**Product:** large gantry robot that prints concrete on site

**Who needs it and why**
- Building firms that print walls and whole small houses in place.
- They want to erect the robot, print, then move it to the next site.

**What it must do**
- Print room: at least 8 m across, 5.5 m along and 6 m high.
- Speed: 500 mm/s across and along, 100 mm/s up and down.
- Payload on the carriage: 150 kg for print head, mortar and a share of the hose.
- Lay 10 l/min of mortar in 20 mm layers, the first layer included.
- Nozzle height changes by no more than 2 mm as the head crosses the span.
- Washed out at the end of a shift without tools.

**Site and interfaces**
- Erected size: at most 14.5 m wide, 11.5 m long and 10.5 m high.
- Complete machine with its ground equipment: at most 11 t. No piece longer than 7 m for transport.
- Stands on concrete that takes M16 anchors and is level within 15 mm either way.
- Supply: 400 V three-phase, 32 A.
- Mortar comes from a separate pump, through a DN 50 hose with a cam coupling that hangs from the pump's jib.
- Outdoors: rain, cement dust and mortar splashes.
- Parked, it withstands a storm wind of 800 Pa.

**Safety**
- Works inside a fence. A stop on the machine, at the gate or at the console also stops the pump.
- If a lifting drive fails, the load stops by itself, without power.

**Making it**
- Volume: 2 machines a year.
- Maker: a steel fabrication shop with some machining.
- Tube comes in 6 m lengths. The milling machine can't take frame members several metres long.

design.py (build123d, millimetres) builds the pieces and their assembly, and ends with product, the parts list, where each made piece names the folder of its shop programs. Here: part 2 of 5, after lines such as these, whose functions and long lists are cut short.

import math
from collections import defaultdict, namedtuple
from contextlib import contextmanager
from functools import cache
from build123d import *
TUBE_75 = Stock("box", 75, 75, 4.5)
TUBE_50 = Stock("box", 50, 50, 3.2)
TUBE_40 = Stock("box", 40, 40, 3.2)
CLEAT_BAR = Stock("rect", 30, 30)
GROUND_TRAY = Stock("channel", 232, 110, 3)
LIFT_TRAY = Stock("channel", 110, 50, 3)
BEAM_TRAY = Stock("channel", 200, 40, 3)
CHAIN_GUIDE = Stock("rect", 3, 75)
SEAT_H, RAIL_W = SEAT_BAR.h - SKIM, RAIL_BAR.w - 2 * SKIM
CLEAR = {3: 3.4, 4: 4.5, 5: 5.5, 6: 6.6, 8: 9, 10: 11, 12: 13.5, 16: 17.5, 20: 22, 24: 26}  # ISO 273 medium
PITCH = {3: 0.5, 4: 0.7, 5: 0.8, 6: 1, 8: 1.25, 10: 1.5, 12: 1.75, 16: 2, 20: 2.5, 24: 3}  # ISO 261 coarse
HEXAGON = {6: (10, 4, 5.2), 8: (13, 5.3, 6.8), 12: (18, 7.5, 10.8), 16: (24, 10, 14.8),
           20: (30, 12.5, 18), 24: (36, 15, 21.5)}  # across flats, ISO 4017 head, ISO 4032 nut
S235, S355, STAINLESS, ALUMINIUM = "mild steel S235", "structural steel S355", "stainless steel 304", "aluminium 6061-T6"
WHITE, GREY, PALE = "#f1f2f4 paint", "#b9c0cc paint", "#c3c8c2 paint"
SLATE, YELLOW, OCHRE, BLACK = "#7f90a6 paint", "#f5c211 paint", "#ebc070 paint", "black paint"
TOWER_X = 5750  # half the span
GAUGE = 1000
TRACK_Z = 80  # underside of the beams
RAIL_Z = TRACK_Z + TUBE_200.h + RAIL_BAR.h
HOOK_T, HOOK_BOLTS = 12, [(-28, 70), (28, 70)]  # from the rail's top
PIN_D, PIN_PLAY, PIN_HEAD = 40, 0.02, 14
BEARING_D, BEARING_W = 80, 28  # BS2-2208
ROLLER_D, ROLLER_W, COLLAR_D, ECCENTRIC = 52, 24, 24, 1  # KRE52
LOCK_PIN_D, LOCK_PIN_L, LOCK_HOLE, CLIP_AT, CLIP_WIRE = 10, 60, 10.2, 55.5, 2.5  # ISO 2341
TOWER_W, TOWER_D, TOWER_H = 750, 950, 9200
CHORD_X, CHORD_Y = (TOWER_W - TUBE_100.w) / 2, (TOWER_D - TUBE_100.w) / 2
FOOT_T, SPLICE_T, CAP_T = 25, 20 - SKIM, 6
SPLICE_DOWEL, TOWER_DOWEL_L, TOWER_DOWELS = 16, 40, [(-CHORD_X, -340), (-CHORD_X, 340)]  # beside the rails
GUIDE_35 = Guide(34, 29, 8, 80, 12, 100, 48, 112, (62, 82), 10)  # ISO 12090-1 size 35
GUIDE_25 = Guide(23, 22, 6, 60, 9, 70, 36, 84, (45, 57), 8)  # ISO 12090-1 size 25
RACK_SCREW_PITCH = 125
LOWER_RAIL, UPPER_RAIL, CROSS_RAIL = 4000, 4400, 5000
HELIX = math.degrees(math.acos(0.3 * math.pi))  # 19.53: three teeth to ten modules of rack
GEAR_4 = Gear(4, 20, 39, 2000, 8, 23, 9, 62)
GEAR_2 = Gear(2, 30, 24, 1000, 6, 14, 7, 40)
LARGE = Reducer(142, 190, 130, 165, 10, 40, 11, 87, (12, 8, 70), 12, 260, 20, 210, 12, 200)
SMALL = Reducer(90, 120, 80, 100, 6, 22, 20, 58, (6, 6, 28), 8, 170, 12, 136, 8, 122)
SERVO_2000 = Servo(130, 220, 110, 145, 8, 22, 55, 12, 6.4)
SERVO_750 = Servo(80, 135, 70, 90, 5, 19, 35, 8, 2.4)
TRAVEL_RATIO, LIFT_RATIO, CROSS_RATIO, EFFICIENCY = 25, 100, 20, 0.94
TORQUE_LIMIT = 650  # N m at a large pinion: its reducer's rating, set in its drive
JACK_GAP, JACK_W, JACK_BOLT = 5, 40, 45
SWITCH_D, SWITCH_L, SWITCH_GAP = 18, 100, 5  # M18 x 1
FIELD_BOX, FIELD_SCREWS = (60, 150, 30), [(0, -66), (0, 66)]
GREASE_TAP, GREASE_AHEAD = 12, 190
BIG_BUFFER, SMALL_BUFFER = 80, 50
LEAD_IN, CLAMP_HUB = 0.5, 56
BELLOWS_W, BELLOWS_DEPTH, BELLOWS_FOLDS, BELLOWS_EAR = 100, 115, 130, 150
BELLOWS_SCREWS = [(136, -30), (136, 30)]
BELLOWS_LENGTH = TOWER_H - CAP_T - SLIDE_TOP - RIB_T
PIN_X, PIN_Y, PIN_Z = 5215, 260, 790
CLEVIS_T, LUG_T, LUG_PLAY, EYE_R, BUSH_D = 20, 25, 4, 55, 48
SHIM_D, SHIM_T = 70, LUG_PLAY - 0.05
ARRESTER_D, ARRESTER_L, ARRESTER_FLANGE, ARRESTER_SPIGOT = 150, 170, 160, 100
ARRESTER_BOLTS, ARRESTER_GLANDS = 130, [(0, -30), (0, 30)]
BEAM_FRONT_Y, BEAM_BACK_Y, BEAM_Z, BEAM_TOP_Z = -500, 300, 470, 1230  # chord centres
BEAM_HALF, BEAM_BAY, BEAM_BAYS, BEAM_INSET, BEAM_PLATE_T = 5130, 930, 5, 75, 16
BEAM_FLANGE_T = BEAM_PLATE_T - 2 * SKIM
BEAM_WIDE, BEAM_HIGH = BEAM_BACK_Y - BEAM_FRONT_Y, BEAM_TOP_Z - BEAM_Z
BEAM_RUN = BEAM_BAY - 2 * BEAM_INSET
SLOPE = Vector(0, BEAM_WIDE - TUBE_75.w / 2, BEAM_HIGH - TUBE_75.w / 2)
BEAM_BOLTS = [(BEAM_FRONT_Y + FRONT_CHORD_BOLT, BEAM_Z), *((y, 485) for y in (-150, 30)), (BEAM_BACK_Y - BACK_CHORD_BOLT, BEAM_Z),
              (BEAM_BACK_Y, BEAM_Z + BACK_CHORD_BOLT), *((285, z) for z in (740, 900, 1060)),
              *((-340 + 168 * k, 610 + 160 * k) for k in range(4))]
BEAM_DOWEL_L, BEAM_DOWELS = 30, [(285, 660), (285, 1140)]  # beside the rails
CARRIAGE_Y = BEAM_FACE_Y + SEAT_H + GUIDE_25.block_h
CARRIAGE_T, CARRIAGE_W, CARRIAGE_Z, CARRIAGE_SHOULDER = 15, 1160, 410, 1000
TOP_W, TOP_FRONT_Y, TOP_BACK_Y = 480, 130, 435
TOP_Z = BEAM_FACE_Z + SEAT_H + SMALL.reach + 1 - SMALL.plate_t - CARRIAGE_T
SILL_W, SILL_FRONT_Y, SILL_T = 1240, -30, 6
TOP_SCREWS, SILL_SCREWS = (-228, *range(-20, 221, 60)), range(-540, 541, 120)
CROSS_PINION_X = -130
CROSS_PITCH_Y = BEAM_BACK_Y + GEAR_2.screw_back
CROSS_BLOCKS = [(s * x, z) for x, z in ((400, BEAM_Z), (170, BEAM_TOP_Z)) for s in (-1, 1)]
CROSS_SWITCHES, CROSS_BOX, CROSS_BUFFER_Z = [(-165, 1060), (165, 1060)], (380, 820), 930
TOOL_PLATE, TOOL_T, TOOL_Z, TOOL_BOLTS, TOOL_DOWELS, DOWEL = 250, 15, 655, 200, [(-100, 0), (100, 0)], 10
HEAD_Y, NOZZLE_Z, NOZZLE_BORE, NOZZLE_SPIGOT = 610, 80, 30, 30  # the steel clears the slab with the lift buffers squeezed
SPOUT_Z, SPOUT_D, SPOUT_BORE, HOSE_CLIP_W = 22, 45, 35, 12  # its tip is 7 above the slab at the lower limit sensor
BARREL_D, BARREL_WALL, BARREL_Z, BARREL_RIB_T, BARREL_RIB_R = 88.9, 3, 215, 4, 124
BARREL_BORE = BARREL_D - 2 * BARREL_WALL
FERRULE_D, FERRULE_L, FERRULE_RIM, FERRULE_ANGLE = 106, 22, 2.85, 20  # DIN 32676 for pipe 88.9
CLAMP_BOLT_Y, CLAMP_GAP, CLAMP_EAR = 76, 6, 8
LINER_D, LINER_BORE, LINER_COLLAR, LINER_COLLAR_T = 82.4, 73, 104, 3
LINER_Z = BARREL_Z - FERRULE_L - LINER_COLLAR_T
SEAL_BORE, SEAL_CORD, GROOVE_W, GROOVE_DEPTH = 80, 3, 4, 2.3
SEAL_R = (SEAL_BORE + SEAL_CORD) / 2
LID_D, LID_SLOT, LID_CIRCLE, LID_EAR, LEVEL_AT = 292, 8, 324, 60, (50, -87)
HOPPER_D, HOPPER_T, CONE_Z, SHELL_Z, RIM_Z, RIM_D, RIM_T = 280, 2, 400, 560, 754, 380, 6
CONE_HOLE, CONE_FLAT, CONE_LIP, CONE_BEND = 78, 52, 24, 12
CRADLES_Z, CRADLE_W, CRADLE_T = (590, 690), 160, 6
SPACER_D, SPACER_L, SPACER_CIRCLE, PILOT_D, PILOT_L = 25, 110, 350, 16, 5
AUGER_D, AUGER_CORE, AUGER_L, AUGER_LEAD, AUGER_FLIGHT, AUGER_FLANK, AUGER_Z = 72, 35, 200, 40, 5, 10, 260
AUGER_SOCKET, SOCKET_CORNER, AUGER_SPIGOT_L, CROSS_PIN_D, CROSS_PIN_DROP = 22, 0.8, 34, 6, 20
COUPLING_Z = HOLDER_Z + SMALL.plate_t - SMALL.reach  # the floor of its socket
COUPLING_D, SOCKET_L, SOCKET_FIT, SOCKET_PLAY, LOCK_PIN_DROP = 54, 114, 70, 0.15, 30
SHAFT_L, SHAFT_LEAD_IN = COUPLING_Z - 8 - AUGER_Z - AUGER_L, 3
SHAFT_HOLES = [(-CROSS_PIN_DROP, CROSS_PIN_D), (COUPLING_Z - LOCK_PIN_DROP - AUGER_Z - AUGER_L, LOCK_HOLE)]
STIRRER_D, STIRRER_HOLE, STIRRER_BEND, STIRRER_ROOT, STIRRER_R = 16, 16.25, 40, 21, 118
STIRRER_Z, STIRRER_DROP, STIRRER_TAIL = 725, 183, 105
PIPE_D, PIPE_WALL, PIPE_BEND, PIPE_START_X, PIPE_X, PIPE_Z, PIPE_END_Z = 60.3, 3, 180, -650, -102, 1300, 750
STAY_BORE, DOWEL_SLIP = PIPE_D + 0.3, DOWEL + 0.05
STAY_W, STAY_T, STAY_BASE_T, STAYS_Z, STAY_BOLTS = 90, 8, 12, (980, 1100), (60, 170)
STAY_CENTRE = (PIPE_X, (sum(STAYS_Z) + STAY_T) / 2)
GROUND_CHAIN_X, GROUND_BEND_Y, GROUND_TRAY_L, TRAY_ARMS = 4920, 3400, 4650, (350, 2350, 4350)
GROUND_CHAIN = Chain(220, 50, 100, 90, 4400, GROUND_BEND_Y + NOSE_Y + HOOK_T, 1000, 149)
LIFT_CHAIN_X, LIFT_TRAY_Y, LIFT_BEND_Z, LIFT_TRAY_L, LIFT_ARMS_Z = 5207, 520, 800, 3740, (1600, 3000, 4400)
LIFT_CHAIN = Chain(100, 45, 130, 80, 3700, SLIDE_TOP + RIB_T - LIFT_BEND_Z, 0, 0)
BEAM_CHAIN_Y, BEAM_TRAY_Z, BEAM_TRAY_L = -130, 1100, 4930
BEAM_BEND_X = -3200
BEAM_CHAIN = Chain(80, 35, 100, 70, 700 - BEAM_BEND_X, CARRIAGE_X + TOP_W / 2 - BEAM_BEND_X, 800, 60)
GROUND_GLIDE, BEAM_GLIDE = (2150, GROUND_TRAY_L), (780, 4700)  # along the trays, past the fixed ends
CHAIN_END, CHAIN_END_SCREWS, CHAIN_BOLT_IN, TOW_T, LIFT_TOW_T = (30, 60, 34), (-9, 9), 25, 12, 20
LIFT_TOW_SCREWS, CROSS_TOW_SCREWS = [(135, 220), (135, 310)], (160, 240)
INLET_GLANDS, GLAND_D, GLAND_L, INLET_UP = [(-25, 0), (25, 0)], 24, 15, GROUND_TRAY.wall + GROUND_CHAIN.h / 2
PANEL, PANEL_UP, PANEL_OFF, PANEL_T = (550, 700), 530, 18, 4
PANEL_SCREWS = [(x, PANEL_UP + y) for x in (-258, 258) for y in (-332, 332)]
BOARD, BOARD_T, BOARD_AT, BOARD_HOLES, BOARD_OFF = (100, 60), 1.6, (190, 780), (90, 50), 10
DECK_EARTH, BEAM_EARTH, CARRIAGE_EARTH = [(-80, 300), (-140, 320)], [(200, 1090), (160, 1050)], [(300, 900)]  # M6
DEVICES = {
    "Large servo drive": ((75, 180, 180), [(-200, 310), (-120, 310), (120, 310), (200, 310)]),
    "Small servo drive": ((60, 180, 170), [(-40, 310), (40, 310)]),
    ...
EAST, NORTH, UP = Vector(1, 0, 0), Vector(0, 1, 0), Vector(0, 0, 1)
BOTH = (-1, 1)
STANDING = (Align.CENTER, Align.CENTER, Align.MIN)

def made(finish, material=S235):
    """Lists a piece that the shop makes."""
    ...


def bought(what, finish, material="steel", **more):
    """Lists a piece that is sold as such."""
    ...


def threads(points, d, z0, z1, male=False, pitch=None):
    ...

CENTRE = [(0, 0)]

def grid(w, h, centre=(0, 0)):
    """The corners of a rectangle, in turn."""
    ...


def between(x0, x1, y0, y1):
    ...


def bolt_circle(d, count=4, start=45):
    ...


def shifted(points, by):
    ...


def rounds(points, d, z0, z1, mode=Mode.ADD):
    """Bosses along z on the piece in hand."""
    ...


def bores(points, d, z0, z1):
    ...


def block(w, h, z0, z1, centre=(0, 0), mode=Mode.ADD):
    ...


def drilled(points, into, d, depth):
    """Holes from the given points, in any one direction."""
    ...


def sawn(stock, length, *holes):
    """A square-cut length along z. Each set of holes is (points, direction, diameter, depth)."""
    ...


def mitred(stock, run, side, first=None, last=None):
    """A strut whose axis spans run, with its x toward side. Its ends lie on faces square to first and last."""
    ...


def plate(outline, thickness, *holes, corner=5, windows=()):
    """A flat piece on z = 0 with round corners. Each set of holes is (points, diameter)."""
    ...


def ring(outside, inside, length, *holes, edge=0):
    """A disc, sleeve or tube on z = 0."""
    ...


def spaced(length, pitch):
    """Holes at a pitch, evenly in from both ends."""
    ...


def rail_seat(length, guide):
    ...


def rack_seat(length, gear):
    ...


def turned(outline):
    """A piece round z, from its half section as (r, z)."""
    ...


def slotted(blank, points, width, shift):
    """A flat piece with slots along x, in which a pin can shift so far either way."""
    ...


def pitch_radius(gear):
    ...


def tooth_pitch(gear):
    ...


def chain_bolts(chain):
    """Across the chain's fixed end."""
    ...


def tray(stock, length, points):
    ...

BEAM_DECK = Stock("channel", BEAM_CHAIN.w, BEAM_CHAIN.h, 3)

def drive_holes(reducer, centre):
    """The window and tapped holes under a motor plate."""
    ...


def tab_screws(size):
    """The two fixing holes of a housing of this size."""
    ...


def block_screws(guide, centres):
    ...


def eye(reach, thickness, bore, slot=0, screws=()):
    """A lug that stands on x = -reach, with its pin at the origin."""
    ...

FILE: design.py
@made("bronze", "phosphor bronze")
def make_lug_shim():
    """A pair, faced to the gaps as measured, holds each rear lug in its fork within 0.1; the front lugs float."""
    return ring(SHIM_D, PIN_D + 0.5, SHIM_T)


# ------------------------------------------------------------------ crossbeam pieces
@made(WHITE)
def make_beam_chord():
    return sawn(TUBE_75, BEAM_HALF - BEAM_FLANGE_T)


@made(WHITE)
def make_floor_post():
    return sawn(TUBE_40, BEAM_WIDE - TUBE_75.w)


@made(WHITE)
def make_back_post():
    return sawn(TUBE_40, BEAM_HIGH - TUBE_75.h)


@made(WHITE)
def make_slope_post():
    return mitred(TUBE_40, SLOPE, UP, last=NORTH)


@made(WHITE)
def make_floor_diagonal():
    return mitred(TUBE_40, Vector(BEAM_RUN, BEAM_WIDE - TUBE_75.w, 0), NORTH)


@made(WHITE)
def make_back_diagonal():
    return mitred(TUBE_40, Vector(BEAM_RUN, 0, BEAM_HIGH - TUBE_75.h), UP)


SLOPE_OUT = EAST.cross(SLOPE).normalized()


@made(WHITE)
def make_right_slope_diagonal():
    return mitred(TUBE_40, SLOPE + EAST * BEAM_RUN, SLOPE_OUT, UP, NORTH)


@made(WHITE)
def make_left_slope_diagonal():
    right = make_right_slope_diagonal()
    with BuildPart() as left:
        mirror(right, about=Plane.XZ)
    return left.part


def beam_outline(margin):
    """Round the three chords, as (y, z)."""
    front, back, low, high = BEAM_FRONT_Y - margin, BEAM_BACK_Y + margin, BEAM_Z - margin, BEAM_TOP_Z + margin
    return [(front, low), (back, low), (back, high), (back - 2 * margin, high), (front, low + 2 * margin)]


@made(WHITE)
def make_beam_flange():
    """Ground on both faces, and kept bolted and dowelled to its mate in the shop, like the flanges of the towers."""
    window = [(BEAM_FRONT_Y + 160, BEAM_Z + 65), (BEAM_BACK_Y - 65, BEAM_Z + 65), (BEAM_BACK_Y - 65, BEAM_TOP_Z - 150)]
    return plate(beam_outline(TUBE_75.w / 2), BEAM_FLANGE_T, (BEAM_BOLTS, CLEAR[20]), (BEAM_DOWELS, SPLICE_DOWEL), windows=[window])


CROSS_BUFFER = (CARRIAGE_Y + CARRIAGE_T / 2, CROSS_BUFFER_Z)


@made(SLATE)
def make_beam_end_plate():
    front, back, low, high = BEAM_FRONT_Y - 45, CROSS_BUFFER[0] + 35, BEAM_Z - 45, BEAM_TOP_Z + 45
    outline = [(front, low), (back, low), (back, high), (BEAM_BACK_Y - 70, high), (0, PIN_Z + 200),
               (-PIN_Y - 60, PIN_Z + 90), (front, low + 120)]
    return plate(outline, BEAM_PLATE_T, ([CROSS_BUFFER], 10), (BEAM_EARTH, 6), windows=[between(-170, 170, low + 110, PIN_Z + 90)])


@made(SLATE, S355)
def make_beam_lug():
    return eye(PIN_X - BEAM_HALF - BEAM_PLATE_T, LUG_T, BUSH_D)


@made(WHITE)
def make_beam_rail_seat():
    return rail_seat(CROSS_RAIL, GUIDE_25)


@made(WHITE)
def make_beam_rack_seat():
    return rack_seat(CROSS_RAIL, GEAR_2)


@made(WHITE)
def make_tray_bracket():
    """Stands on a slope post; drawn as (y, z)."""
    def on_post(y):
        return y, BEAM_Z + TUBE_75.h / 2 + ((y - BEAM_FRONT_Y) * SLOPE.Z + TUBE_40.w / 2 * SLOPE.length) / SLOPE.Y
    outline = [on_post(BEAM_CHAIN_Y), on_post(BEAM_CHAIN_Y + 90), (BEAM_CHAIN_Y + 90, BEAM_TRAY_Z), (BEAM_CHAIN_Y - 90, BEAM_TRAY_Z)]
    return plate(outline, CAP_T, corner=2)


@made(WHITE)
def make_left_beam_tray():
    return sawn(BEAM_TRAY, BEAM_TRAY_L)


@made(WHITE)
def make_chain_guide():
    return sawn(CHAIN_GUIDE, BEAM_TRAY_L)


@made(WHITE)
def make_beam_glide_deck():
    """Carries the chain's upper run, and covers the cables that feed it."""
    return sawn(BEAM_DECK, BEAM_GLIDE[1] - BEAM_GLIDE[0])


@made(WHITE)
def make_right_beam_tray():
    anchor = BEAM_BEND_X + BEAM_CHAIN.fixed_run + CHAIN_BOLT_IN
    return tray(BEAM_TRAY, BEAM_TRAY_L, [(x, anchor) for x in chain_bolts(BEAM_CHAIN)])


# ------------------------------------------------------------------ drive pieces
def tooling_holes(reducer):
    return [(s * (reducer.plate / 2 - 10), 0) for s in BOTH]


def motor_plate(reducer):
    """Takes the reducer's spigot; the slots set the pinion's backlash."""
    with BuildPart() as mount:
        with BuildSketch():
            RectangleRounded(reducer.plate, reducer.plate, 10)
            with Locations(*grid(reducer.slots, reducer.slots)):
                SlotCenterToCenter(4, CLEAR[reducer.bolt] + 1.5, rotation=90, mode=Mode.SUBTRACT)
        extrude(amount=reducer.plate_t)
        with Locations((0, 0, reducer.plate_t)):
            CounterSinkHole(reducer.spigot / 2, reducer.spigot / 2 + LEAD_IN, counter_sink_angle=90)
        bores(bolt_circle(reducer.circle), CLEAR[reducer.tap], 0, reducer.plate_t)
        bores(tooling_holes(reducer), CLEAR[6], 0, reducer.plate_t)
    return mount.part


@made("aluminium", ALUMINIUM)
def make_large_motor_plate():
    return motor_plate(LARGE)


@made(YELLOW, ALUMINIUM)
def make_small_motor_plate():
    return motor_plate(SMALL)


@made(GREY)
def make_jack_block():
    """Its bolt sets a large pinion's backlash and takes the force that parts the teeth."""
    return sawn(CLEAT_BAR, JACK_W, ([(CLEAT_BAR.w / 2, (LARGE.plate_t - CLEAT_BAR.h) / 2, JACK_W / 2)], -EAST, 8, CLEAT_BAR.w))


def washer_thickness(reducer):
    return reducer.end_tap - 2


def end_washer(reducer):
    """Holds the pinion against the shaft's shoulder, under an ISO 10642 head."""
    with BuildPart() as washer:
        rounds(CENTRE, reducer.shaft + 12, -washer_thickness(reducer), 0)
        CounterSinkHole(CLEAR[reducer.end_tap] / 2, 1.12 * reducer.end_tap, counter_sink_angle=90)
    return washer.part


@made("blackened steel")
def make_large_end_washer():
    return end_washer(LARGE)


@made("blackened steel")
def make_small_end_washer():
    return end_washer(SMALL)


# ------------------------------------------------------------------ carriage pieces
CROSS_PINION = (CROSS_PINION_X, CROSS_PITCH_Y + pitch_radius(GEAR_2))
STAY_HOLES = grid(*STAY_BOLTS, STAY_CENTRE)


@made(YELLOW, ALUMINIUM)
def make_carriage_back():
    """Drawn as (x, z); the top and the sill are screwed to its edges."""
    half = [(CARRIAGE_W / 2, CARRIAGE_Z), (CARRIAGE_W / 2, CARRIAGE_SHOULDER), (TOP_W / 2, CARRIAGE_SHOULDER + 110), (TOP_W / 2, TOP_Z)]
    blank = plate(half + [(-x, z) for x, z in reversed(half)], CARRIAGE_T,
                  (block_screws(GUIDE_25, CROSS_BLOCKS), CLEAR[GUIDE_25.tap]), (CROSS_SWITCHES, SWITCH_D),
                  (grid(TOOL_BOLTS, TOOL_BOLTS, (0, TOOL_Z)), CLEAR[12]), (shifted(TOOL_DOWELS, (0, TOOL_Z)), DOWEL),
                  (shifted(FIELD_SCREWS, CROSS_BOX), 5), (STAY_HOLES, 8), (CARRIAGE_EARTH, 6), corner=3)
    with BuildPart() as back:
        add(blank)
        drilled([(x, TOP_Z, CARRIAGE_T / 2) for x in TOP_SCREWS], -NORTH, 6, 20)
        drilled([(x, CARRIAGE_Z, CARRIAGE_T / 2) for x in SILL_SCREWS], NORTH, 6, 20)
    return back.part


@made(YELLOW, ALUMINIUM)
def make_carriage_top():
    blank = plate(between(-TOP_W / 2, TOP_W / 2, TOP_FRONT_Y, TOP_BACK_Y), CARRIAGE_T, *drive_holes(SMALL, CROSS_PINION),
                  ([(x, CARRIAGE_Y + CARRIAGE_T / 2) for x in TOP_SCREWS], CLEAR[6]),
                  ([(CROSS_PINION_X + GREASE_AHEAD, CROSS_PITCH_Y)], GREASE_TAP), corner=10)
    with BuildPart() as top:
        add(blank)
        drilled([(TOP_W / 2, y, CARRIAGE_T / 2) for y in CROSS_TOW_SCREWS], -EAST, 6, 20)
    return top.part


@made(YELLOW, ALUMINIUM)
def make_carriage_sill():
    """Keeps splashes off the lower rail."""
    return plate(between(-SILL_W / 2, SILL_W / 2, SILL_FRONT_Y, CARRIAGE_Y + 25), SILL_T,
                 ([(x, CARRIAGE_Y + CARRIAGE_T / 2) for x in SILL_SCREWS], CLEAR[6]), corner=20)


# ------------------------------------------------------------------ print head pieces
TOOL_FACE_Y = CARRIAGE_Y + CARRIAGE_T + TOOL_T
SPACERS = bolt_circle(SPACER_CIRCLE, 3, 0)
LID_SCREWS = {side: bolt_circle(LID_CIRCLE, 1, side * LID_EAR)[0] for side in BOTH}
CONE_LEAN = math.atan2(SHELL_Z - CONE_Z - HOPPER_T - CONE_LIP, HOPPER_D / 2 - HOPPER_T - CONE_FLAT)


@made("stainless steel", STAINLESS)
def make_tool_plate():
    return plate(grid(TOOL_PLATE, TOOL_PLATE), TOOL_T, (grid(TOOL_BOLTS, TOOL_BOLTS), 12), (TOOL_DOWELS, DOWEL_SLIP))


@made("stainless steel", STAINLESS)
def make_hopper_cradle():
    with BuildPart() as cradle:
        with BuildSketch():
            Rectangle(CRADLE_W, HEAD_Y - TOOL_FACE_Y, align=(Align.CENTER, Align.MAX))
            Circle(HOPPER_D / 2, mode=Mode.SUBTRACT)
        extrude(amount=CRADLE_T)
    return cradle.part


@made("stainless steel", STAINLESS)
def make_hopper_shell():
    return ring(HOPPER_D, HOPPER_D - 2 * HOPPER_T, RIM_Z - SHELL_Z)


def cone_line(out=0):
    """The corners of the cone's inside, or of a face so far outside it, as (r, z)."""
    top, wall = SHELL_Z - CONE_Z - HOPPER_T, HOPPER_D / 2 - HOPPER_T
    return [(CONE_HOLE / 2, -out), (CONE_FLAT + out * math.tan(CONE_LEAN / 2), -out),
            (wall + out, top - CONE_LIP - out * math.tan(math.pi / 4 - CONE_LEAN / 2)), (wall + out, top)]


@made("stainless steel", STAINLESS)
def make_hopper_cone():
    inside, outside = cone_line(), cone_line(HOPPER_T)
    with BuildPart() as cone:
        with BuildSketch(Plane.XZ):
            with BuildLine():
                FilletPolyline(*inside, radius=CONE_BEND)
                FilletPolyline(*outside, radius=CONE_BEND + HOPPER_T)
                Line(inside[0], outside[0])
                Line(inside[-1], outside[-1])
            make_face()
        revolve(axis=Axis.Z)
    return cone.part


@made("stainless steel", STAINLESS)
def make_hopper_rim():
    """The spacers' holes are reamed after welding, in a jig that centres on the barrel."""
    return ring(RIM_D, HOPPER_D - 2 * HOPPER_T, RIM_T, (SPACERS, PILOT_D), (LID_SCREWS.values(), 6))


def half_lid(side):
    """Keeps hands from the stirrer. Split through the holes for coupling and pipe, each half slides out between two spacers."""
    with BuildPart() as lid:
        with BuildSketch():
            Circle(LID_D / 2)
            with PolarLocations(LID_CIRCLE / 2 - 15, 1, side * LID_EAR):
                SlotCenterToCenter(30, 28)
            with Locations((0, side * (LID_D + 1) / 2)):
                Rectangle(2 * LID_D, LID_D, mode=Mode.INTERSECT)
        extrude(amount=RIM_T)
        for points, d in ((CENTRE, COUPLING_D + 4), ([(PIPE_X, 0)], round(PIPE_D + 6)), ([LID_SCREWS[side]], CLEAR[6])):
            bores(points, d, 0, RIM_T)
    return lid.part


@made("stainless steel", STAINLESS)
def make_hopper_guard():
    """The half of the lid that carries the level sensor."""
    blank = half_lid(-1)
    with BuildPart() as guard:
        add(blank)
        bores([LEVEL_AT], SWITCH_D, 0, RIM_T)
    return guard.part


@made("stainless steel", STAINLESS)
def make_hopper_hatch():
    """The half of the lid on the open side; its slots vent the hopper."""
    return slotted(half_lid(1), [(0, y) for y in range(45, 118, 18)], LID_SLOT, 45)


@made("stainless steel", STAINLESS)
def make_barrel():
    return ring(BARREL_D, BARREL_BORE, CONE_Z - BARREL_Z)


@made("stainless steel", STAINLESS)
def make_barrel_rib():
    """Leads a side load on the nozzle from the barrel into the cone's wall; drawn as (r, z) from the cone's underside."""
    def on_cone(r):
        return r, (r - cone_line(HOPPER_T)[1][0]) * math.tan(CONE_LEAN)
    root, (tip, top) = BARREL_D / 2, on_cone(BARREL_RIB_R)
    return plate([(root, -120), (root + 10, -120), (tip + 4, top - 12), (tip, top), on_cone(root)], BARREL_RIB_T, corner=2)


def ferrule(r):
    """How thick a clamp ferrule is at this radius."""
    return FERRULE_RIM + (FERRULE_D / 2 - r) * math.tan(math.radians(FERRULE_ANGLE))


def barrel_flange_outline():
    bore, pipe, rim = BARREL_BORE / 2, BARREL_D / 2, FERRULE_D / 2
    return [(bore, FERRULE_L), (pipe, FERRULE_L), (pipe, ferrule(pipe)), (rim, FERRULE_RIM), (rim, 0), (bore, 0)]


@made("stainless steel", STAINLESS)
def make_barrel_flange():
    return turned(barrel_flange_outline())


@made("white plastic", "HDPE")
def make_barrel_liner():
    """The wear sleeve, and the auger's lower bearing. Its collar is clamped between the ferrules; it pulls out downward."""
    with BuildPart() as liner:
        rounds(CENTRE, LINER_D, 0, CONE_Z - LINER_Z - 1)
        rounds(CENTRE, LINER_COLLAR, 0, LINER_COLLAR_T)
        bores(CENTRE, LINER_BORE, 0, CONE_Z - LINER_Z)
        rims = liner.edges().filter_by(GeomType.CIRCLE).group_by(Axis.Z)
        chamfer([rims[0].sort_by(SortBy.RADIUS)[0], rims[-1].sort_by(SortBy.RADIUS)[-1]], 1)
    return liner.part


NOZZLE_L = LINER_Z - NOZZLE_Z


def nozzle_outline():
    """From the tip of the spout's spigot at z = 0, as (r, z); the bore widens to the liner's."""
    tip, spigot, pipe, rim = NOZZLE_BORE / 2, SPOUT_BORE / 2, BARREL_D / 2, FERRULE_D / 2
    return [(tip, 0), (spigot - 1, 0), (spigot, 2), (spigot, NOZZLE_SPIGOT), (SPOUT_D / 2, NOZZLE_SPIGOT), (pipe, NOZZLE_L - 30),
            (pipe, NOZZLE_L - ferrule(pipe)), (rim, NOZZLE_L - FERRULE_RIM), (rim, NOZZLE_L), (LINER_BORE / 2, NOZZLE_L), (tip, 35)]


@made("stainless steel", STAINLESS)
def make_nozzle():
    with BuildPart() as nozzle:
        with BuildSketch(Plane.XZ):
            Polygon(*nozzle_outline(), align=None)
            with Locations((SEAL_R, NOZZLE_L)):
                Rectangle(GROOVE_W, 2 * GROOVE_DEPTH, mode=Mode.SUBTRACT)
        revolve(axis=Axis.Z)
    return nozzle.part


@made("stainless steel", STAINLESS)
def make_holder_spacer():
    """Its pilots centre the drive over the barrel."""
    with BuildPart() as spacer:
        rounds(CENTRE, PILOT_D - 0.05, -PILOT_L, SPACER_L + PILOT_L)
        chamfer(spacer.edges().filter_by(GeomType.CIRCLE), LEAD_IN)
        rounds(CENTRE, SPACER_D, 0, SPACER_L)
        for z in (-PILOT_L, SPACER_L + PILOT_L - 20):
            bores(CENTRE, 8, z, z + 20)
    return spacer.part


@made(GREY, ALUMINIUM)
def make_motor_holder():
    """Three arms round the seat of the reducer's spigot; painted, since cement eats anodising."""
    with BuildPart() as holder:
        with BuildSketch() as star:
            Circle(SMALL.circle / 2 + 14)
            with PolarLocations(SPACER_CIRCLE / 4, 3):
                SlotCenterToCenter(SPACER_CIRCLE / 2, 40)
            fillet(star.vertices().sort_by_distance((0, 0, 0))[:6], 20)
        extrude(amount=SMALL.plate_t)
        with Locations((0, 0, SMALL.plate_t)):
            CounterSinkHole(SMALL.spigot / 2, SMALL.spigot / 2 + LEAD_IN, counter_sink_angle=90)
        bores(bolt_circle(SMALL.circle), CLEAR[SMALL.tap], 0, SMALL.plate_t)
        bores(SPACERS, PILOT_D, 0, SMALL.plate_t)
    return holder.part


def auger_gap(r):
    """The width between two turns of the flight at this radius."""
    return AUGER_LEAD - AUGER_FLIGHT - (AUGER_D - 2 * r) * math.tan(math.radians(AUGER_FLANK))


@made("stainless steel", "stainless steel 420")
def make_auger():
    """A hardened right-hand flight, pinned to its shaft. Turned anticlockwise from above, it sweeps 100 ml down a turn."""
    root, rim = AUGER_CORE / 2, AUGER_D / 2 + 2
    with BuildPart() as groove:
        with BuildLine():
            Helix(AUGER_LEAD, AUGER_LEAD, root)
        with BuildSketch(Plane.XZ):
            Polygon(*[(r, (AUGER_LEAD + s * auger_gap(r)) / 2) for r, s in ((root, -1), (rim, -1), (rim, 1), (root, 1))], align=None)
        sweep(is_frenet=True)
    with BuildPart() as auger:
        Cylinder(AUGER_D / 2, AUGER_L, align=STANDING, rotation=(0, 0, 90))
        for turn in range(-1, AUGER_L // AUGER_LEAD):
            with Locations((0, 0, turn * AUGER_LEAD)):
                add(groove.part, mode=Mode.SUBTRACT)
        with Locations((0, 0, AUGER_L)):
            CounterSinkHole(AUGER_SOCKET / 2, AUGER_SOCKET / 2 + LEAD_IN, AUGER_SPIGOT_L + 2, 90)
        fillet(auger.edges(Select.LAST).sort_by(Axis.Z)[0], SOCKET_CORNER)
        drilled([(0, AUGER_D / 2, AUGER_L - CROSS_PIN_DROP)], -NORTH, CROSS_PIN_D, AUGER_D)
    return auger.part


def auger_shaft_outline():
    """From the spigot's tip, as (r, z); the auger's top is z = 0."""
    spigot, bar, fit = (AUGER_SOCKET - SOCKET_PLAY) / 2, AUGER_CORE / 2, (AUGER_CORE - SOCKET_PLAY) / 2
    return [(0, -AUGER_SPIGOT_L), (spigot - 1, -AUGER_SPIGOT_L), (spigot, 1 - AUGER_SPIGOT_L), (spigot, 0), (bar, 0),
            (bar, SHAFT_L - SOCKET_FIT), (fit, SHAFT_L - SOCKET_FIT + 1), (fit, SHAFT_L - SHAFT_LEAD_IN), (fit - SHAFT_LEAD_IN, SHAFT_L), (0, SHAFT_L)]


@made("stainless steel", STAINLESS)
def make_auger_shaft():
    """The play in its socket lets the auger move 1 either way, and so find the middle of the liner."""
    blank = turned(auger_shaft_outline())
    with BuildPart() as shaft:
        add(blank)
        for z, d in SHAFT_HOLES:
            drilled([(0, AUGER_CORE / 2, z)], -NORTH, d, AUGER_CORE)
    return shaft.part


def coupling_bore():
    """The socket for the auger's shaft, from its mouth to its floor at z = 0, as (r, z); relieved where the stirrer is welded in."""
    fit = AUGER_CORE / 2
    return [(fit + 5, -SOCKET_L), (fit + 1.5, 4 - SOCKET_L), (fit + 1.5, -SOCKET_FIT - 4), (fit, -SOCKET_FIT), (fit, 0)]


@made("stainless steel", STAINLESS)
def make_auger_coupling():
    """Keyed on the reducer's shaft (DIN 6885), and held there by an end washer like a pinion."""
    r, hub, top = COUPLING_D / 2, SMALL.shaft / 2, SMALL.reach - SMALL.shoulder
    blank = turned([*coupling_bore(), (hub, 0), (hub, top - LEAD_IN), (hub + LEAD_IN, top), (r, top), (r, -SOCKET_L)])
    with BuildPart() as coupling:
        add(blank)
        block(SMALL.key[1], SMALL.key[0], 0, top, (hub - 0.2, 0), Mode.SUBTRACT)
        drilled([(r, 0, -LOCK_PIN_DROP)], -EAST, LOCK_HOLE, COUPLING_D)
        drilled([(0, -r, STIRRER_Z - COUPLING_Z)], NORTH, STIRRER_HOLE, r)
    return coupling.part


@made("stainless steel", STAINLESS)
def make_stirrer():
    """Sweeps 12 from shell and cone, so that stiff mortar cannot arch. It stays on the coupling when the auger comes out."""
    tip = (STIRRER_R - STIRRER_TAIL * math.cos(CONE_LEAN), -STIRRER_DROP - STIRRER_TAIL * math.sin(CONE_LEAN))
    with BuildPart() as rod:
        with BuildLine(Plane.XZ):
            FilletPolyline((STIRRER_ROOT, 0), (STIRRER_R, 0), (STIRRER_R, -STIRRER_DROP), tip, radius=STIRRER_BEND)
        with BuildSketch(Plane.YZ.offset(STIRRER_ROOT)):
            Circle(STIRRER_D / 2)
        sweep()
    return rod.part


@made("stainless steel", STAINLESS)
def make_feed_pipe():
    """DN 50 pipe, from its inlet at the origin along x, then down."""
    run, drop = PIPE_X - PIPE_START_X, PIPE_Z - PIPE_END_Z
    with BuildPart() as pipe:
        with BuildLine(Plane.XZ):
            FilletPolyline((0, 0), (run, 0), (run, -drop), radius=PIPE_BEND)
        with BuildSketch(Plane.YZ):
            Circle(PIPE_D / 2)
            Circle(PIPE_D / 2 - PIPE_WALL, mode=Mode.SUBTRACT)
        sweep()
    return pipe.part


STAY_REACH = HEAD_Y - CARRIAGE_Y - CARRIAGE_T - STAY_BASE_T


@made("stainless steel", STAINLESS)
def make_pipe_stay():
    return plate(between(-STAY_W / 2, STAY_W / 2, -STAY_REACH, STAY_W / 2), STAY_T, (CENTRE, STAY_BORE), corner=3)


@made("stainless steel", STAINLESS)
def make_stay_base():
    return plate(grid(STAY_W, STAY_BOLTS[1] + 30), STAY_BASE_T, (grid(*STAY_BOLTS), CLEAR[8]))


# ------------------------------------------------------------------ chain carriers and cabinet pieces
def chain_end_offset(chain):
    """From a chain's middle to the middle of the bracket beside its last link."""
    return (chain.w + CHAIN_END[0]) / 2 + 0.1


GROUND_END_X = GROUND_CHAIN_X + chain_end_offset(GROUND_CHAIN)
GROUND_BEND_Z = TRACK_Z + TUBE_50.h + GROUND_TRAY.wall + GROUND_CHAIN.h / 2 + GROUND_CHAIN.radius
LIFT_END_X = LIFT_CHAIN_X - chain_end_offset(LIFT_CHAIN)
LIFT_BEND_Y = LIFT_TRAY_Y + LIFT_TRAY.wall + LIFT_CHAIN.h / 2 + LIFT_CHAIN.radius
BEAM_END_Y = BEAM_CHAIN_Y + chain_end_offset(BEAM_CHAIN)
BEAM_RUN_Z = BEAM_TRAY_Z + BEAM_TRAY.wall + BEAM_CHAIN.h / 2
BEAM_END_Z = BEAM_RUN_Z + BEAM_CHAIN.h + 1 + BEAM_CHAIN.rise


@made(BLACK)
def make_ground_tow_arm():
    """Drawn from the top of the rail, like the hook that it is bolted with."""
    x, z = GROUND_END_X - TOWER_X + GAUGE / 2, GROUND_BEND_Z + GROUND_CHAIN.radius - RAIL_Z
    return plate(between(x - 13, 130, z - 22, 100), TOW_T, (HOOK_BOLTS, CLEAR[16]), ([(x, z + v) for v in CHAIN_END_SCREWS], CLEAR[6]))


@made(WHITE)
def make_lift_tow_arm():
    """Reaches from the slide's top rib round the lift tray; drawn from the chain's end."""
    screws = [(TOWER_X - TOWER_W / 2 - u - LIFT_END_X, y - LIFT_BEND_Y - LIFT_CHAIN.radius) for u, y in LIFT_TOW_SCREWS]
    (x, near), (_, far) = screws
    outline = [(-45, near - 20), (x + 20, near - 20), (x + 20, far + 20), (0, far + 110), (0, -60), (13, -40), (13, 25), (-45, 25)]
    return plate(outline, LIFT_TOW_T, (screws + [(0, v) for v in CHAIN_END_SCREWS], CLEAR[6]))


@made(YELLOW, ALUMINIUM)
def make_cross_tow_arm():
    """Drawn as (y, z)."""
    y, low, top, back = BEAM_END_Y, BEAM_END_Z - 20, TOP_Z + 40, CROSS_TOW_SCREWS[1] + 20
    outline = [(y - 13, low), (y + 25, low), (y + 60, TOP_Z - 15), (back, TOP_Z - 15), (back, top), (y - 13, top)]
    screws = [(v, TOP_Z + CARRIAGE_T / 2) for v in CROSS_TOW_SCREWS] + [(y, BEAM_END_Z + v) for v in CHAIN_END_SCREWS]
    return plate(outline, TOW_T, (screws, CLEAR[6]))


@made(WHITE)
def make_lift_tray():
    return tray(LIFT_TRAY, LIFT_TRAY_L, [(x, LIFT_CHAIN.fixed_run + CHAIN_BOLT_IN) for x in chain_bolts(LIFT_CHAIN)])

@made(WHITE)
def make_lift_tray_arm():
    """From the back of the chord, at the origin, round the slide's path to the side of the tray."""
    tip, near = LIFT_CHAIN_X + LIFT_TRAY.w / 2 - TOWER_X + CHORD_X, LIFT_TRAY_Y - TOWER_D / 2
    outline = [(-35, 0), (35, 0), (35, near + LIFT_TRAY.h), (tip, near + LIFT_TRAY.h), (tip, near), (-35, near)]
    return plate(outline, TOW_T, corner=2)


@made("zinc steel")
def make_mounting_panel():
    devices = [point for size, places in DEVICES.values() for place in places for point in shifted(tab_screws(size), place)]
    return plate(grid(*PANEL, (0, PANEL_UP)), PANEL_T, (PANEL_SCREWS, CLEAR[8]), (devices, 4), (grid(*BOARD_HOLES, BOARD_AT), 3))


@made("green plastic", "FR4")
def make_fuse_board():
    """Shares the 24 V rail among the three field lines, with a fuse and a lamp for each."""
    return plate(grid(*BOARD), BOARD_T, (grid(*BOARD_HOLES), 3.2), corner=2)


# ------------------------------------------------------------------ standard fasteners
# Bolts are class 8.8 and cap screws 12.9. Outside the cabinet all but the winged ones are set with medium threadlocker.
@cache
def make_bolt(d, length):
    flats, head, _ = HEXAGON[d]
    with BuildPart() as bolt:
        with BuildSketch():
            RegularPolygon(flats / 2, 6, major_radius=False)
        extrude(amount=head)
        rounds(CENTRE, d, -length, 0)
    return bolt.part


def hexagon_nut(d, flats, height):
    with BuildPart() as nut:
        with BuildSketch():
            RegularPolygon(flats / 2, 6, major_radius=False)
            Circle(d / 2, mode=Mode.SUBTRACT)
        extrude(amount=height)
    return nut.part


@cache
def make_nut(d):
    flats, _, height = HEXAGON[d]
    return hexagon_nut(d, flats, height)


CAP_HEAD = {3: (5.5, 2.5), 4: (7, 3), 5: (8.5, 4), 6: (10, 5), 8: (13, 6), 10: (16, 8), 12: (18, 10)}  # ISO 4762 head, key


@cache
def make_screw(d, length):
    head, key = CAP_HEAD[d]
    with BuildPart() as screw:
        rounds(CENTRE, head, 0, d)
        rounds(CENTRE, d, -length, 0)
        with BuildSketch(Plane.XY.offset(d)):
            RegularPolygon(key / 2, 6, major_radius=False)
        extrude(amount=-0.55 * d, mode=Mode.SUBTRACT)
    return screw.part


@cache
def make_countersunk_screw(d, length):
    with BuildPart() as screw:
        Cone(d / 2, 1.12 * d, 0.62 * d, align=(Align.CENTER, Align.CENTER, Align.MAX))
        rounds(CENTRE, d, -length, 0)
        with BuildSketch():
            RegularPolygon(round(0.65 * d) / 2, 6, major_radius=False)
        extrude(amount=-0.44 * d, mode=Mode.SUBTRACT)
    return screw.part


WASHER = {8: (16, 8.4, 1.6), 12: (24, 13, 2.5), 20: (37, 21, 3)}  # ISO 7089


def make_washer(d):
    return ring(*WASHER[d])


def make_stud(d, length):
    with BuildPart() as stud:
        rounds(CENTRE, d, -length, 0)
    return stud.part


def dowel(d, length):
    with BuildPart() as pin:
        rounds(CENTRE, d, 0, length)
        chamfer(pin.edges().filter_by(GeomType.CIRCLE), d / 10)
    return pin.part


@bought(f"ISO2338 {DOWEL}x24", "steel")
def make_dowel():
    return dowel(DOWEL, 24)


@bought(f"ISO2338 {SPLICE_DOWEL}x{TOWER_DOWEL_L}", "steel")
def make_tower_dowel():
    return dowel(SPLICE_DOWEL, TOWER_DOWEL_L)


@bought(f"ISO2338 {SPLICE_DOWEL}x{BEAM_DOWEL_L}", "steel")
def make_beam_dowel():
    return dowel(SPLICE_DOWEL, BEAM_DOWEL_L)


WIDE_WASHER = (24, 8.4, 2)


@bought("stainless washer ISO 7093, 8.4 x 24 x 2", "stainless steel", STAINLESS)
def make_wide_washer():
    return ring(*WIDE_WASHER)


@bought(f"stainless clevis pin ISO 2341 B, {LOCK_PIN_D} x {LOCK_PIN_L}", "stainless steel", STAINLESS)
def make_lock_pin():
    with BuildPart() as pin:
        rounds(CENTRE, LOCK_PIN_D, -LOCK_PIN_L, 0)
        chamfer(pin.edges().sort_by(Axis.Z)[0], 1)
        rounds(CENTRE, 18, 0, 4)
        drilled([(0, LOCK_PIN_D / 2, -CLIP_AT)], -NORTH, 3.2, LOCK_PIN_D)
    return pin.part


@bought(f"stainless R-clip DIN 11024, wire {CLIP_WIRE}", "stainless steel", "stainless spring steel 301", flexible=True)
def make_pin_clip():
    """Its straight leg lies along y through the lock pin, and its waved leg presses on the pin's side."""
    with BuildPart() as clip:
        with BuildLine():
            FilletPolyline((0, -20), (0, 30), (16, 30), (16, 16), (3, 7), (7, 0), (3, -7), (8, -18), radius=3)
        with BuildSketch(Plane.XZ.offset(20)):
            Circle(CLIP_WIRE / 2)
        sweep()
    return clip.part


def wings(d):
    """The head of a wing nut or wing screw, on the piece in hand."""
    half = [(0.7 * d, 0.45 * d), (d, 0.45 * d), (2.5 * d, 2.3 * d), (1.7 * d, 2.6 * d), (0.7 * d, 1.3 * d)]
    Cone(d, 0.8 * d, 1.3 * d, align=STANDING)
    for side in BOTH:
        extrude(Face(Wire.make_polygon([(side * x, 0, z) for x, z in half])), 0.2 * d, both=True)


@bought("DIN315 M8", "zinc steel")
def make_wing_nut():
    with BuildPart() as nut:
        wings(8)
        Hole(4)
    return nut.part


@bought("stainless wing screw DIN 316, M6 x 12", "stainless steel", STAINLESS, threads=threads(CENTRE, 6, 0, -12, True))
def make_wing_screw():
    with BuildPart() as screw:
        wings(6)
        rounds(CENTRE, 6, -12, 0)
    return screw.part


# ------------------------------------------------------------------ bearings, guides and buffers
WHEEL_BEARING = "sealed spherical roller bearing BS2-2208-2RS, 40 x 80 x 28"
CAM_FOLLOWER = "sealed cam follower bearing KRE52-PP with eccentric collar, stud M20 x 1.5"


@bought(WHEEL_BEARING, "steel", grams=330)
def make_bearing_outer_ring():
    return ring(BEARING_D, 58.1, BEARING_W, edge=1)


@bought(WHEEL_BEARING, "steel", grams=250)
def make_bearing_inner_ring():
    return ring(58, PIN_D, BEARING_W, edge=1)


@bought(CAM_FOLLOWER, "steel", grams=240, threads=threads(CENTRE, 20, 19, 40, True, 1.5))
def make_side_roller_stud():
    """Turning its collar sets the roller 1 either way; drawn in the middle."""
    with BuildPart() as stud:
        rounds(CENTRE, 20, 0, 40)
        rounds([(0, -ECCENTRIC)], COLLAR_D - 0.02, 0, 18)
        rounds(CENTRE, 30, -ROLLER_W - 1, 0)
    return stud.part


@bought("all-metal lock nut M20 x 1.5", "zinc steel", threads=threads(CENTRE, 20, 0, 18, pitch=1.5))
def make_side_roller_nut():
    return hexagon_nut(20, 30, 18)


@bought(CAM_FOLLOWER, "steel", grams=240)
def make_side_roller():
    return ring(ROLLER_D, 30.1, ROLLER_W)


def rail_section(guide, play=0):
    """A waisted profile, as (y, z)."""
    wide, waist, h = guide.w / 2 + play, guide.w / 2 - 4 + play, guide.h
    half = [(wide, 0), (wide, 0.25 * h), (waist, 0.4 * h), (waist, 0.55 * h), (wide, 0.7 * h), (wide, h + play)]
    return half + [(-y, z) for y, z in reversed(half)]


def guide_rail(guide, length):
    with BuildPart() as rail:
        with BuildSketch(Plane.YZ):
            Polygon(*rail_section(guide), align=None)
        extrude(amount=length)
        with Locations(*[(x, 0, guide.h) for x in spaced(length, guide.pitch)]):
            CounterBoreHole(CLEAR[guide.screw] / 2, CAP_HEAD[guide.screw][0] / 2 + 0.5, guide.sink)
    return rail.part


def guide_block(guide, length):
    """A flanged block with its end seals, hanging from its mounting face at z = 0."""
    with BuildPart() as runner:
        block(length - 26, guide.block_w, -18, 0)
        block(length, guide.block_w - 32, 7 - guide.block_h, -1)
        with BuildSketch(Plane.YZ):
            Polygon(*shifted(rail_section(guide, 0.04), (0, -guide.block_h)), align=None)
        extrude(amount=length, both=True, mode=Mode.SUBTRACT)
        bores(grid(*guide.holes), guide.tap, -18, 0)
    return runner.part


def block_threads(guide):
    return threads(grid(*guide.holes), guide.tap, 0, -18)


@bought(f"linear guide rail HGR35 x {LOWER_RAIL}, black chromed", "blackened steel")
def make_lower_lift_rail():
    return guide_rail(GUIDE_35, LOWER_RAIL)


@bought(f"linear guide rail HGR35 x {UPPER_RAIL}, black chromed", "blackened steel")
def make_upper_lift_rail():
    return guide_rail(GUIDE_35, UPPER_RAIL)


@bought(f"linear guide rail HGR25 x {CROSS_RAIL}, hard chromed", "steel")
def make_cross_rail():
    return guide_rail(GUIDE_25, CROSS_RAIL)


@bought("sealed linear guide ball block HGW35CC", "steel", grams=1560, threads=block_threads(GUIDE_35))
def make_lift_block():
    return guide_block(GUIDE_35, GUIDE_35.block_l)


@bought("sealed linear guide ball block HGW25CC", "steel", grams=590, threads=block_threads(GUIDE_25))
def make_cross_block():
    return guide_block(GUIDE_25, GUIDE_25.block_l)


def buffer(d, stud):
    with BuildPart() as cushion:
        rounds(CENTRE, d, 0, d)
        chamfer(cushion.edges().sort_by(Axis.Z)[-1], d / 10)
        rounds(CENTRE, stud, -15, 0)
    return cushion.part


@bought("cellular polyurethane crane buffer 80 x 80, stud M12", "black rubber", "polyurethane", grams=400,
        threads=threads(CENTRE, 12, 0, -15, True))
def make_large_buffer():
    return buffer(BIG_BUFFER, 12)


@bought("cellular polyurethane buffer 50 x 50, stud M10", "black rubber", "polyurethane", grams=120,
        threads=threads(CENTRE, 10, 0, -15, True))
def make_small_buffer():
    return buffer(SMALL_BUFFER, 10)


@bought("levelling foot 200, spindle M20", BLACK, grams=3500, threads=threads(CENTRE, 20, 40, 160, True))
def make_levelling_foot():
    with BuildPart() as foot:
        with BuildSketch(Plane.XZ):
            Polygon((0, 0), (100, 0), (100, 12), (25, 40), (10, 40), (10, 160), (0, 160), align=None)
        revolve(axis=Axis.Z)
    return foot.part


@bought("folding bellows of coated polyester fabric for size 35 rail, with end flanges", "black fabric", "fabric", grams=5000)
def make_bellows():
    """Open toward the tower, whose face is x = 0."""
    steps = 2 * BELLOWS_FOLDS
    folds = [(3 + (BELLOWS_LENGTH - 6) * k / steps, 12 * (k % 2)) for k in range(steps + 1)]

    def pleated(inset):
        with BuildPart() as solid:
            with BuildSketch(Plane.YZ):
                edge = [(BELLOWS_W / 2 - inset - dip, z) for z, dip in folds]
                Polygon(*edge, *[(-y, z) for y, z in reversed(edge)], align=None)
            extrude(amount=BELLOWS_EAR)
            with BuildSketch(Plane.XZ):
                back = SEAT_H + 2 - inset
                Polygon(*[(BELLOWS_DEPTH - inset - dip, z) for z, dip in folds], (back, folds[-1][0]), (back, folds[0][0]), align=None)
            extrude(amount=BELLOWS_W, both=True, mode=Mode.INTERSECT)
        return solid.part

    outside, inside = pleated(0), pleated(1)
    with BuildPart() as bellows:
        add(outside)
        add(inside, mode=Mode.SUBTRACT)
        back, notch, half, gap = SEAT_H + 2, SEAT_H + GUIDE_35.h + 3, BELLOWS_W / 2 + 1, GUIDE_35.w / 2 + 2
        with BuildSketch(Plane.XY, Plane.XY.offset(BELLOWS_LENGTH - 3)):
            Polygon(*between(back, BELLOWS_EAR, -half, half), align=None)
            Polygon(*between(0, notch, -gap, gap), align=None, mode=Mode.SUBTRACT)
        extrude(amount=3)
        bores(BELLOWS_SCREWS, CLEAR[6], 0, BELLOWS_LENGTH)
    return bellows.part


# ------------------------------------------------------------------ racks and pinions
RACK_SET_4 = "helical rack and pinion set, module 4, 20 teeth, hardened and ground"
RACK_SET_2 = "helical rack and pinion set, module 2, 30 teeth, hardened and ground"
FLANK = math.tan(math.radians(20)) / math.cos(math.radians(HELIX))  # slope of a flank in the plane of the wheel
BACKLASH = 0.1  # modules


def rack(gear):
    """Along x, with its pitch line on y = 0 and its teeth toward +y."""
    m, pitch, lean = gear.module, tooth_pitch(gear), math.tan(math.radians(HELIX))
    gap = pitch / 4 + BACKLASH * m / 2
    tooth = [(-gap - m * FLANK, m), (-gap + 1.25 * m * FLANK, -1.25 * m), (gap - 1.25 * m * FLANK, -1.25 * m), (gap + m * FLANK, m)]
    teeth = [(k * pitch + x, y) for k in range(-2, round(gear.length / pitch) + 2) for x, y in tooth]
    with BuildPart() as bar:
        with BuildSketch():
            Polygon((teeth[0][0], m - gear.face), (teeth[-1][0], m - gear.face), *reversed(teeth), align=None)
        extrude(amount=gear.face * math.hypot(1, lean), dir=Vector(lean, 0, 1).normalized())
        block(gear.length, 4 * gear.face, -1, gear.face + 1, (gear.length / 2, 0), Mode.INTERSECT)
        with Locations(*[(x, -gear.screw_back, gear.face) for x in spaced(gear.length, RACK_SCREW_PITCH)]):
            CounterBoreHole(CLEAR[gear.screw] / 2, CAP_HEAD[gear.screw][0] / 2 + 0.5, gear.sink)
    return bar.part


def pinion(gear, reducer):
    """It stands 1 above the rack's seat at z = 0, where a tooth points to -y. Keyway to DIN 6885."""
    r, m = pitch_radius(gear), gear.module
    base, root = r / math.hypot(1, FLANK), r - 1.25 * m

    def point(tooth, side, radius):
        roll = math.sqrt(max((radius / base) ** 2 - 1, 0))
        half = math.pi / 2 / gear.teeth + FLANK - math.atan(FLANK) - roll + math.atan(roll)
        turn = 2 * math.pi * tooth / gear.teeth + side * half - math.pi / 2
        return radius * math.cos(turn), radius * math.sin(turn)

    with BuildSketch() as wheel:
        with BuildLine():
            for k in range(gear.teeth):
                for side in BOTH:
                    ThreePointArc(*[point(k, side, radius) for radius in (root, r, r + m)])
                Line(point(k, -1, r + m), point(k, 1, r + m))
                Line(point(k, 1, root), point(k + 1, -1, root))
        make_face()
    height, top = gear.face, reducer.reach - reducer.shoulder + 1
    twist = math.degrees(height * math.tan(math.radians(HELIX)) / r)
    with BuildPart() as toothed:
        add(Solid.extrude_linear_with_rotation(wheel.face(), (0, 0, 0), (0, 0, height), twist))
        split(bisect_by=Plane.XY.offset(1))
        rounds(CENTRE, gear.hub, height, top)
        bores(CENTRE, reducer.shaft, 0, top)
        block(reducer.key[1], reducer.key[0], 0, top, (reducer.shaft / 2 - 0.5, 0), Mode.SUBTRACT)
    return toothed.part


@bought(RACK_SET_4, "blackened steel")
def make_large_rack():
    return rack(GEAR_4)


@bought(RACK_SET_2, "steel")
def make_small_rack():
    return rack(GEAR_2)


@bought(RACK_SET_4, "steel")
def make_large_pinion():
    return pinion(GEAR_4, LARGE)


@bought(RACK_SET_2, "steel")
def make_small_pinion():
    return pinion(GEAR_2, SMALL)


# ------------------------------------------------------------------ reducers and servos, about the output flange at z = 0
def clamp_screw(reducer, servo):
    """Under the head of the screw that draws the input hub shut."""
    return Vector(servo.shaft / 2 + 6.5, 8, reducer.length - 22)


def hub_threads(reducer, servo):
    x, y, z = clamp_screw(reducer, servo)
    return [{"male": False, "d": 6, "pitch": PITCH[6], "from": [x, -0.75, z], "to": [x, y - 22, z]}]


def reducer_case(reducer, servo):
    adapter = reducer.length - servo.reach - 5
    with BuildPart() as case:
        for z0, z1 in ((0, 2.5 * reducer.tap), (adapter, reducer.length)):
            with BuildSketch(Plane.XY.offset(z0)):
                RectangleRounded(reducer.side, reducer.side, 8)
            extrude(amount=z1 - z0)
        rounds(CENTRE, reducer.side - 4, 0, adapter)
        rounds(CENTRE, reducer.spigot - 0.04, -10, 0)
        bores(CENTRE, reducer.shaft + 10.1, -10, reducer.length)
        bores(CENTRE, CLAMP_HUB + 2, adapter + 3.9, reducer.length)
        drilled([clamp_screw(reducer, servo)], NORTH, 12, reducer.side)
        bores(CENTRE, servo.spigot, reducer.length - 6, reducer.length)
        bores(bolt_circle(reducer.circle), reducer.tap, 0, 2 * reducer.tap)
        bores(bolt_circle(servo.circle), servo.tap, reducer.length - 2 * servo.tap, reducer.length)
    return case.part


def case_threads(reducer, servo):
    return (threads(bolt_circle(reducer.circle), reducer.tap, 0, 2 * reducer.tap)
            + threads(bolt_circle(servo.circle), servo.tap, reducer.length, reducer.length - 2 * servo.tap))


def shaft_key(reducer, tight=0):
    wide, high, long = reducer.key
    with BuildPart() as key:
        with BuildSketch(Plane.YZ.offset(reducer.shaft / 2 - high / 2 - 0.8)):
            with Locations((0, -(reducer.reach + reducer.shoulder) / 2)):
                SlotOverall(long, wide - tight, rotation=90)
        extrude(amount=high)
    return key.part


def reducer_output(reducer):
    key, end = shaft_key(reducer, 0.03), 1 - reducer.reach  # keyway P9
    with BuildPart() as shaft:
        rounds(CENTRE, reducer.shaft + 10, -reducer.shoulder, reducer.length / 2)
        rounds(CENTRE, reducer.shaft, end, 0)
        chamfer(shaft.edges().sort_by(Axis.Z)[0], 1)
        bores(CENTRE, reducer.end_tap, end, end + 2.5 * reducer.end_tap)
        add(key, mode=Mode.SUBTRACT)
    return shaft.part


def output_threads(reducer):
    return threads(CENTRE, reducer.end_tap, 1 - reducer.reach, 1 - reducer.reach + 2.5 * reducer.end_tap)


def reducer_input(reducer, servo):
    """The sun shaft, with the hub that clamps the motor's shaft."""
    with BuildPart() as hub:
        floor, screw = reducer.length - servo.reach - 1, clamp_screw(reducer, servo)
        rounds(CENTRE, reducer.shaft + 10, reducer.length / 2 + 0.1, floor)
        rounds(CENTRE, CLAMP_HUB, floor, reducer.length - 8)
        bores(CENTRE, servo.shaft, floor, reducer.length)
        block(CLAMP_HUB, 1.5, floor, reducer.length, (CLAMP_HUB / 2, 0), Mode.SUBTRACT)
        drilled([screw], NORTH, 11, CLAMP_HUB)
        drilled([screw], -NORTH, CLEAR[6], screw.Y)
        drilled([screw], -NORTH, 6, 22)
    return hub.part


def plug_place(servo):
    """The mouth of the servo's socket, from its flange."""
    return Vector(0, -servo.side / 2 - 20, servo.length - 10)


def servo_case(servo):
    plug = plug_place(servo)
    with BuildPart() as case:
        with BuildSketch():
            RectangleRounded(servo.side, servo.side, 6)
        extrude(amount=servo.flange)
        with BuildSketch() as stator:
            Rectangle(servo.side, servo.side)
            chamfer(stator.vertices(), 0.32 * servo.side)
        extrude(amount=0.82 * servo.length)
        rounds(CENTRE, 0.8 * servo.side, 0, servo.length)  # encoder cover
        rounds(CENTRE, servo.spigot - 0.04, -4, 0)
        block(28, 36, plug.Z - 55, plug.Z - 27, (0, plug.Y + 3))
        rounds([(0, plug.Y)], 26, plug.Z - 27, plug.Z)  # keyed M23 plug
        bores(CENTRE, servo.shaft + 0.1, -4, servo.length / 2)
        bores(bolt_circle(servo.circle), CLEAR[servo.tap], 0, servo.flange)
    return case.part


def servo_shaft(servo):
    with BuildPart() as shaft:
        rounds(CENTRE, servo.shaft, -servo.reach, servo.length / 2 - 0.1)
    return shaft.part


TRAVEL_REDUCER = f"planetary reducer, frame 142, {TRAVEL_RATIO}:1, {TORQUE_LIMIT} N m, 3 times that in an emergency stop, IP65"
LIFT_REDUCER = f"planetary reducer, frame 142, {LIFT_RATIO}:1, {TORQUE_LIMIT} N m, 3 times that in an emergency stop, IP65"
SMALL_REDUCER = f"planetary reducer, frame 90, {CROSS_RATIO}:1, 140 N m, IP65"
LARGE_SERVO = "AC servo motor 400 V 2 kW, 6.4 N m, 3000 rpm, 12 N m power-off brake, multi-turn absolute encoder, IP65"
SMALL_SERVO = "AC servo motor 400 V 750 W, 2.4 N m, 3000 rpm, multi-turn absolute encoder, IP65"


@bought(TRAVEL_REDUCER, SLATE, grams=14500, threads=case_threads(LARGE, SERVO_2000))
def make_travel_reducer():
    return reducer_case(LARGE, SERVO_2000)


@bought(TRAVEL_REDUCER, "steel", threads=output_threads(LARGE))
def make_travel_reducer_output():
    return reducer_output(LARGE)


@bought(TRAVEL_REDUCER, "steel", threads=hub_threads(LARGE, SERVO_2000))
def make_travel_reducer_input():
    return reducer_input(LARGE, SERVO_2000)


@bought(LIFT_REDUCER, SLATE, grams=14500, threads=case_threads(LARGE, SERVO_2000))
def make_lift_reducer():
    return reducer_case(LARGE, SERVO_2000)


@bought(LIFT_REDUCER, "steel", threads=output_threads(LARGE))
def make_lift_reducer_output():
    return reducer_output(LARGE)


@bought(LIFT_REDUCER, "steel", threads=hub_threads(LARGE, SERVO_2000))
def make_lift_reducer_input():
    return reducer_input(LARGE, SERVO_2000)


@bought(SMALL_REDUCER, SLATE, grams=3200, threads=case_threads(SMALL, SERVO_750))
def make_small_reducer():
    return reducer_case(SMALL, SERVO_750)


@bought(SMALL_REDUCER, "steel", threads=output_threads(SMALL))
def make_small_reducer_output():
    return reducer_output(SMALL)


@bought(SMALL_REDUCER, "steel", threads=hub_threads(SMALL, SERVO_750))
def make_small_reducer_input():
    return reducer_input(SMALL, SERVO_750)


@bought(LARGE_SERVO, BLACK, grams=10000)
def make_large_servo():
    return servo_case(SERVO_2000)


@bought(LARGE_SERVO, "steel")
def make_large_servo_rotor():
    return servo_shaft(SERVO_2000)


@bought(SMALL_SERVO, "#1c1f3a paint", grams=2600)
def make_small_servo():
    return servo_case(SERVO_750)


@bought(SMALL_SERVO, "steel")
def make_small_servo_rotor():
    return servo_shaft(SERVO_750)


def key_name(reducer):
    return "parallel key DIN 6885 A {} x {} x {}".format(*reducer.key)


@bought(key_name(LARGE), "steel")
def make_large_key():
    """Its flank bears 98 MPa under the hanging beam, and 175 at the torque limit."""
    return shaft_key(LARGE)


@bought(key_name(SMALL), "steel")
def make_small_key():
    return shaft_key(SMALL)


FALL_ARRESTER = "centrifugal overspeed safety brake for rack hoists, 700 N m, trips at 70 rpm, with two-channel trip switch, IP65"


@bought(FALL_ARRESTER, SLATE, grams=19000)
def make_fall_arrester():
    """Its own pinion idles on the lift rack. At 0.3 m/s downward its flyweights throw in a spring-loaded brake, with no power
    or signal: 16.5 kN against the 8.6 kN of a loaded beam end. It is drawn about a drive's z = 0, where its flange ends."""
    face = -LARGE.plate_t
    with BuildPart() as case:
        with BuildSketch(Plane.XY.offset(face)):
            RectangleRounded(ARRESTER_FLANGE, ARRESTER_FLANGE, 10)
        extrude(amount=-face)
        rounds(CENTRE, ARRESTER_D, 0, ARRESTER_L - 50)
        rounds(CENTRE, ARRESTER_D - 40, 0, ARRESTER_L - GLAND_L)  # over the reset nut and the trip switch
        rounds(ARRESTER_GLANDS, 18, 0, ARRESTER_L)
        rounds(CENTRE, ARRESTER_SPIGOT - 0.04, face - 10, face)
        chamfer(case.edges().sort_by(Axis.Z)[0], 1)
        bores(CENTRE, GEAR_4.hub + 8, face - 10, 1 - LARGE.shoulder)
        bores(CENTRE, LARGE.shaft + 10.1, face, LARGE.length / 2 + 0.1)
        bores(grid(ARRESTER_BOLTS, ARRESTER_BOLTS), CLEAR[12], face, 0)
    return case.part


@bought(FALL_ARRESTER, "steel", threads=output_threads(LARGE))
def make_fall_arrester_shaft():
    return reducer_output(LARGE)


@bought(f"stainless coiled spring pin ISO 8750, {CROSS_PIN_D} x {AUGER_CORE}", "stainless steel", "stainless steel")
def make_cross_pin():
    return ring(CROSS_PIN_D + 0.08, 3.5, AUGER_CORE, edge=LEAD_IN)


@bought(f"half of a stainless two-bolt clamp DIN 32676 for ferrules of {FERRULE_D}", "stainless steel", STAINLESS)
def make_nozzle_clamp():
    """About the middle of the liner's collar; its groove wedges the two ferrules together."""
    mouth, floor = FERRULE_D / 2 - 6, FERRULE_D / 2 + 2
    groove = [(r, s * (LINER_COLLAR_T / 2 + ferrule(r))) for r, s in ((mouth, 1), (floor, 1), (floor, -1), (mouth, -1))]
    hoop = turned([*groove, *between(mouth, floor + 5, -11, 11)])
    with BuildPart() as half:
        add(hoop)
        split(bisect_by=Plane.YZ.offset(CLAMP_GAP / 2))
        for side in BOTH:
            block(CLAMP_EAR, 30, -10, 10, ((CLAMP_GAP + CLAMP_EAR) / 2, side * (CLAMP_BOLT_Y - 5)))
        drilled([(0, side * CLAMP_BOLT_Y, 0) for side in BOTH], EAST, CLEAR[8], CLAMP_GAP + CLAMP_EAR)
    return half.part


@bought(f"soft rubber hose {SPOUT_BORE} x {SPOUT_D}, cut to length", "black rubber", "rubber EPDM")
def make_spout():
    """Lays the bead, and folds aside if it meets the slab, a set layer or a bar."""
    return ring(SPOUT_D, SPOUT_BORE, NOZZLE_Z + NOZZLE_SPIGOT - SPOUT_Z)
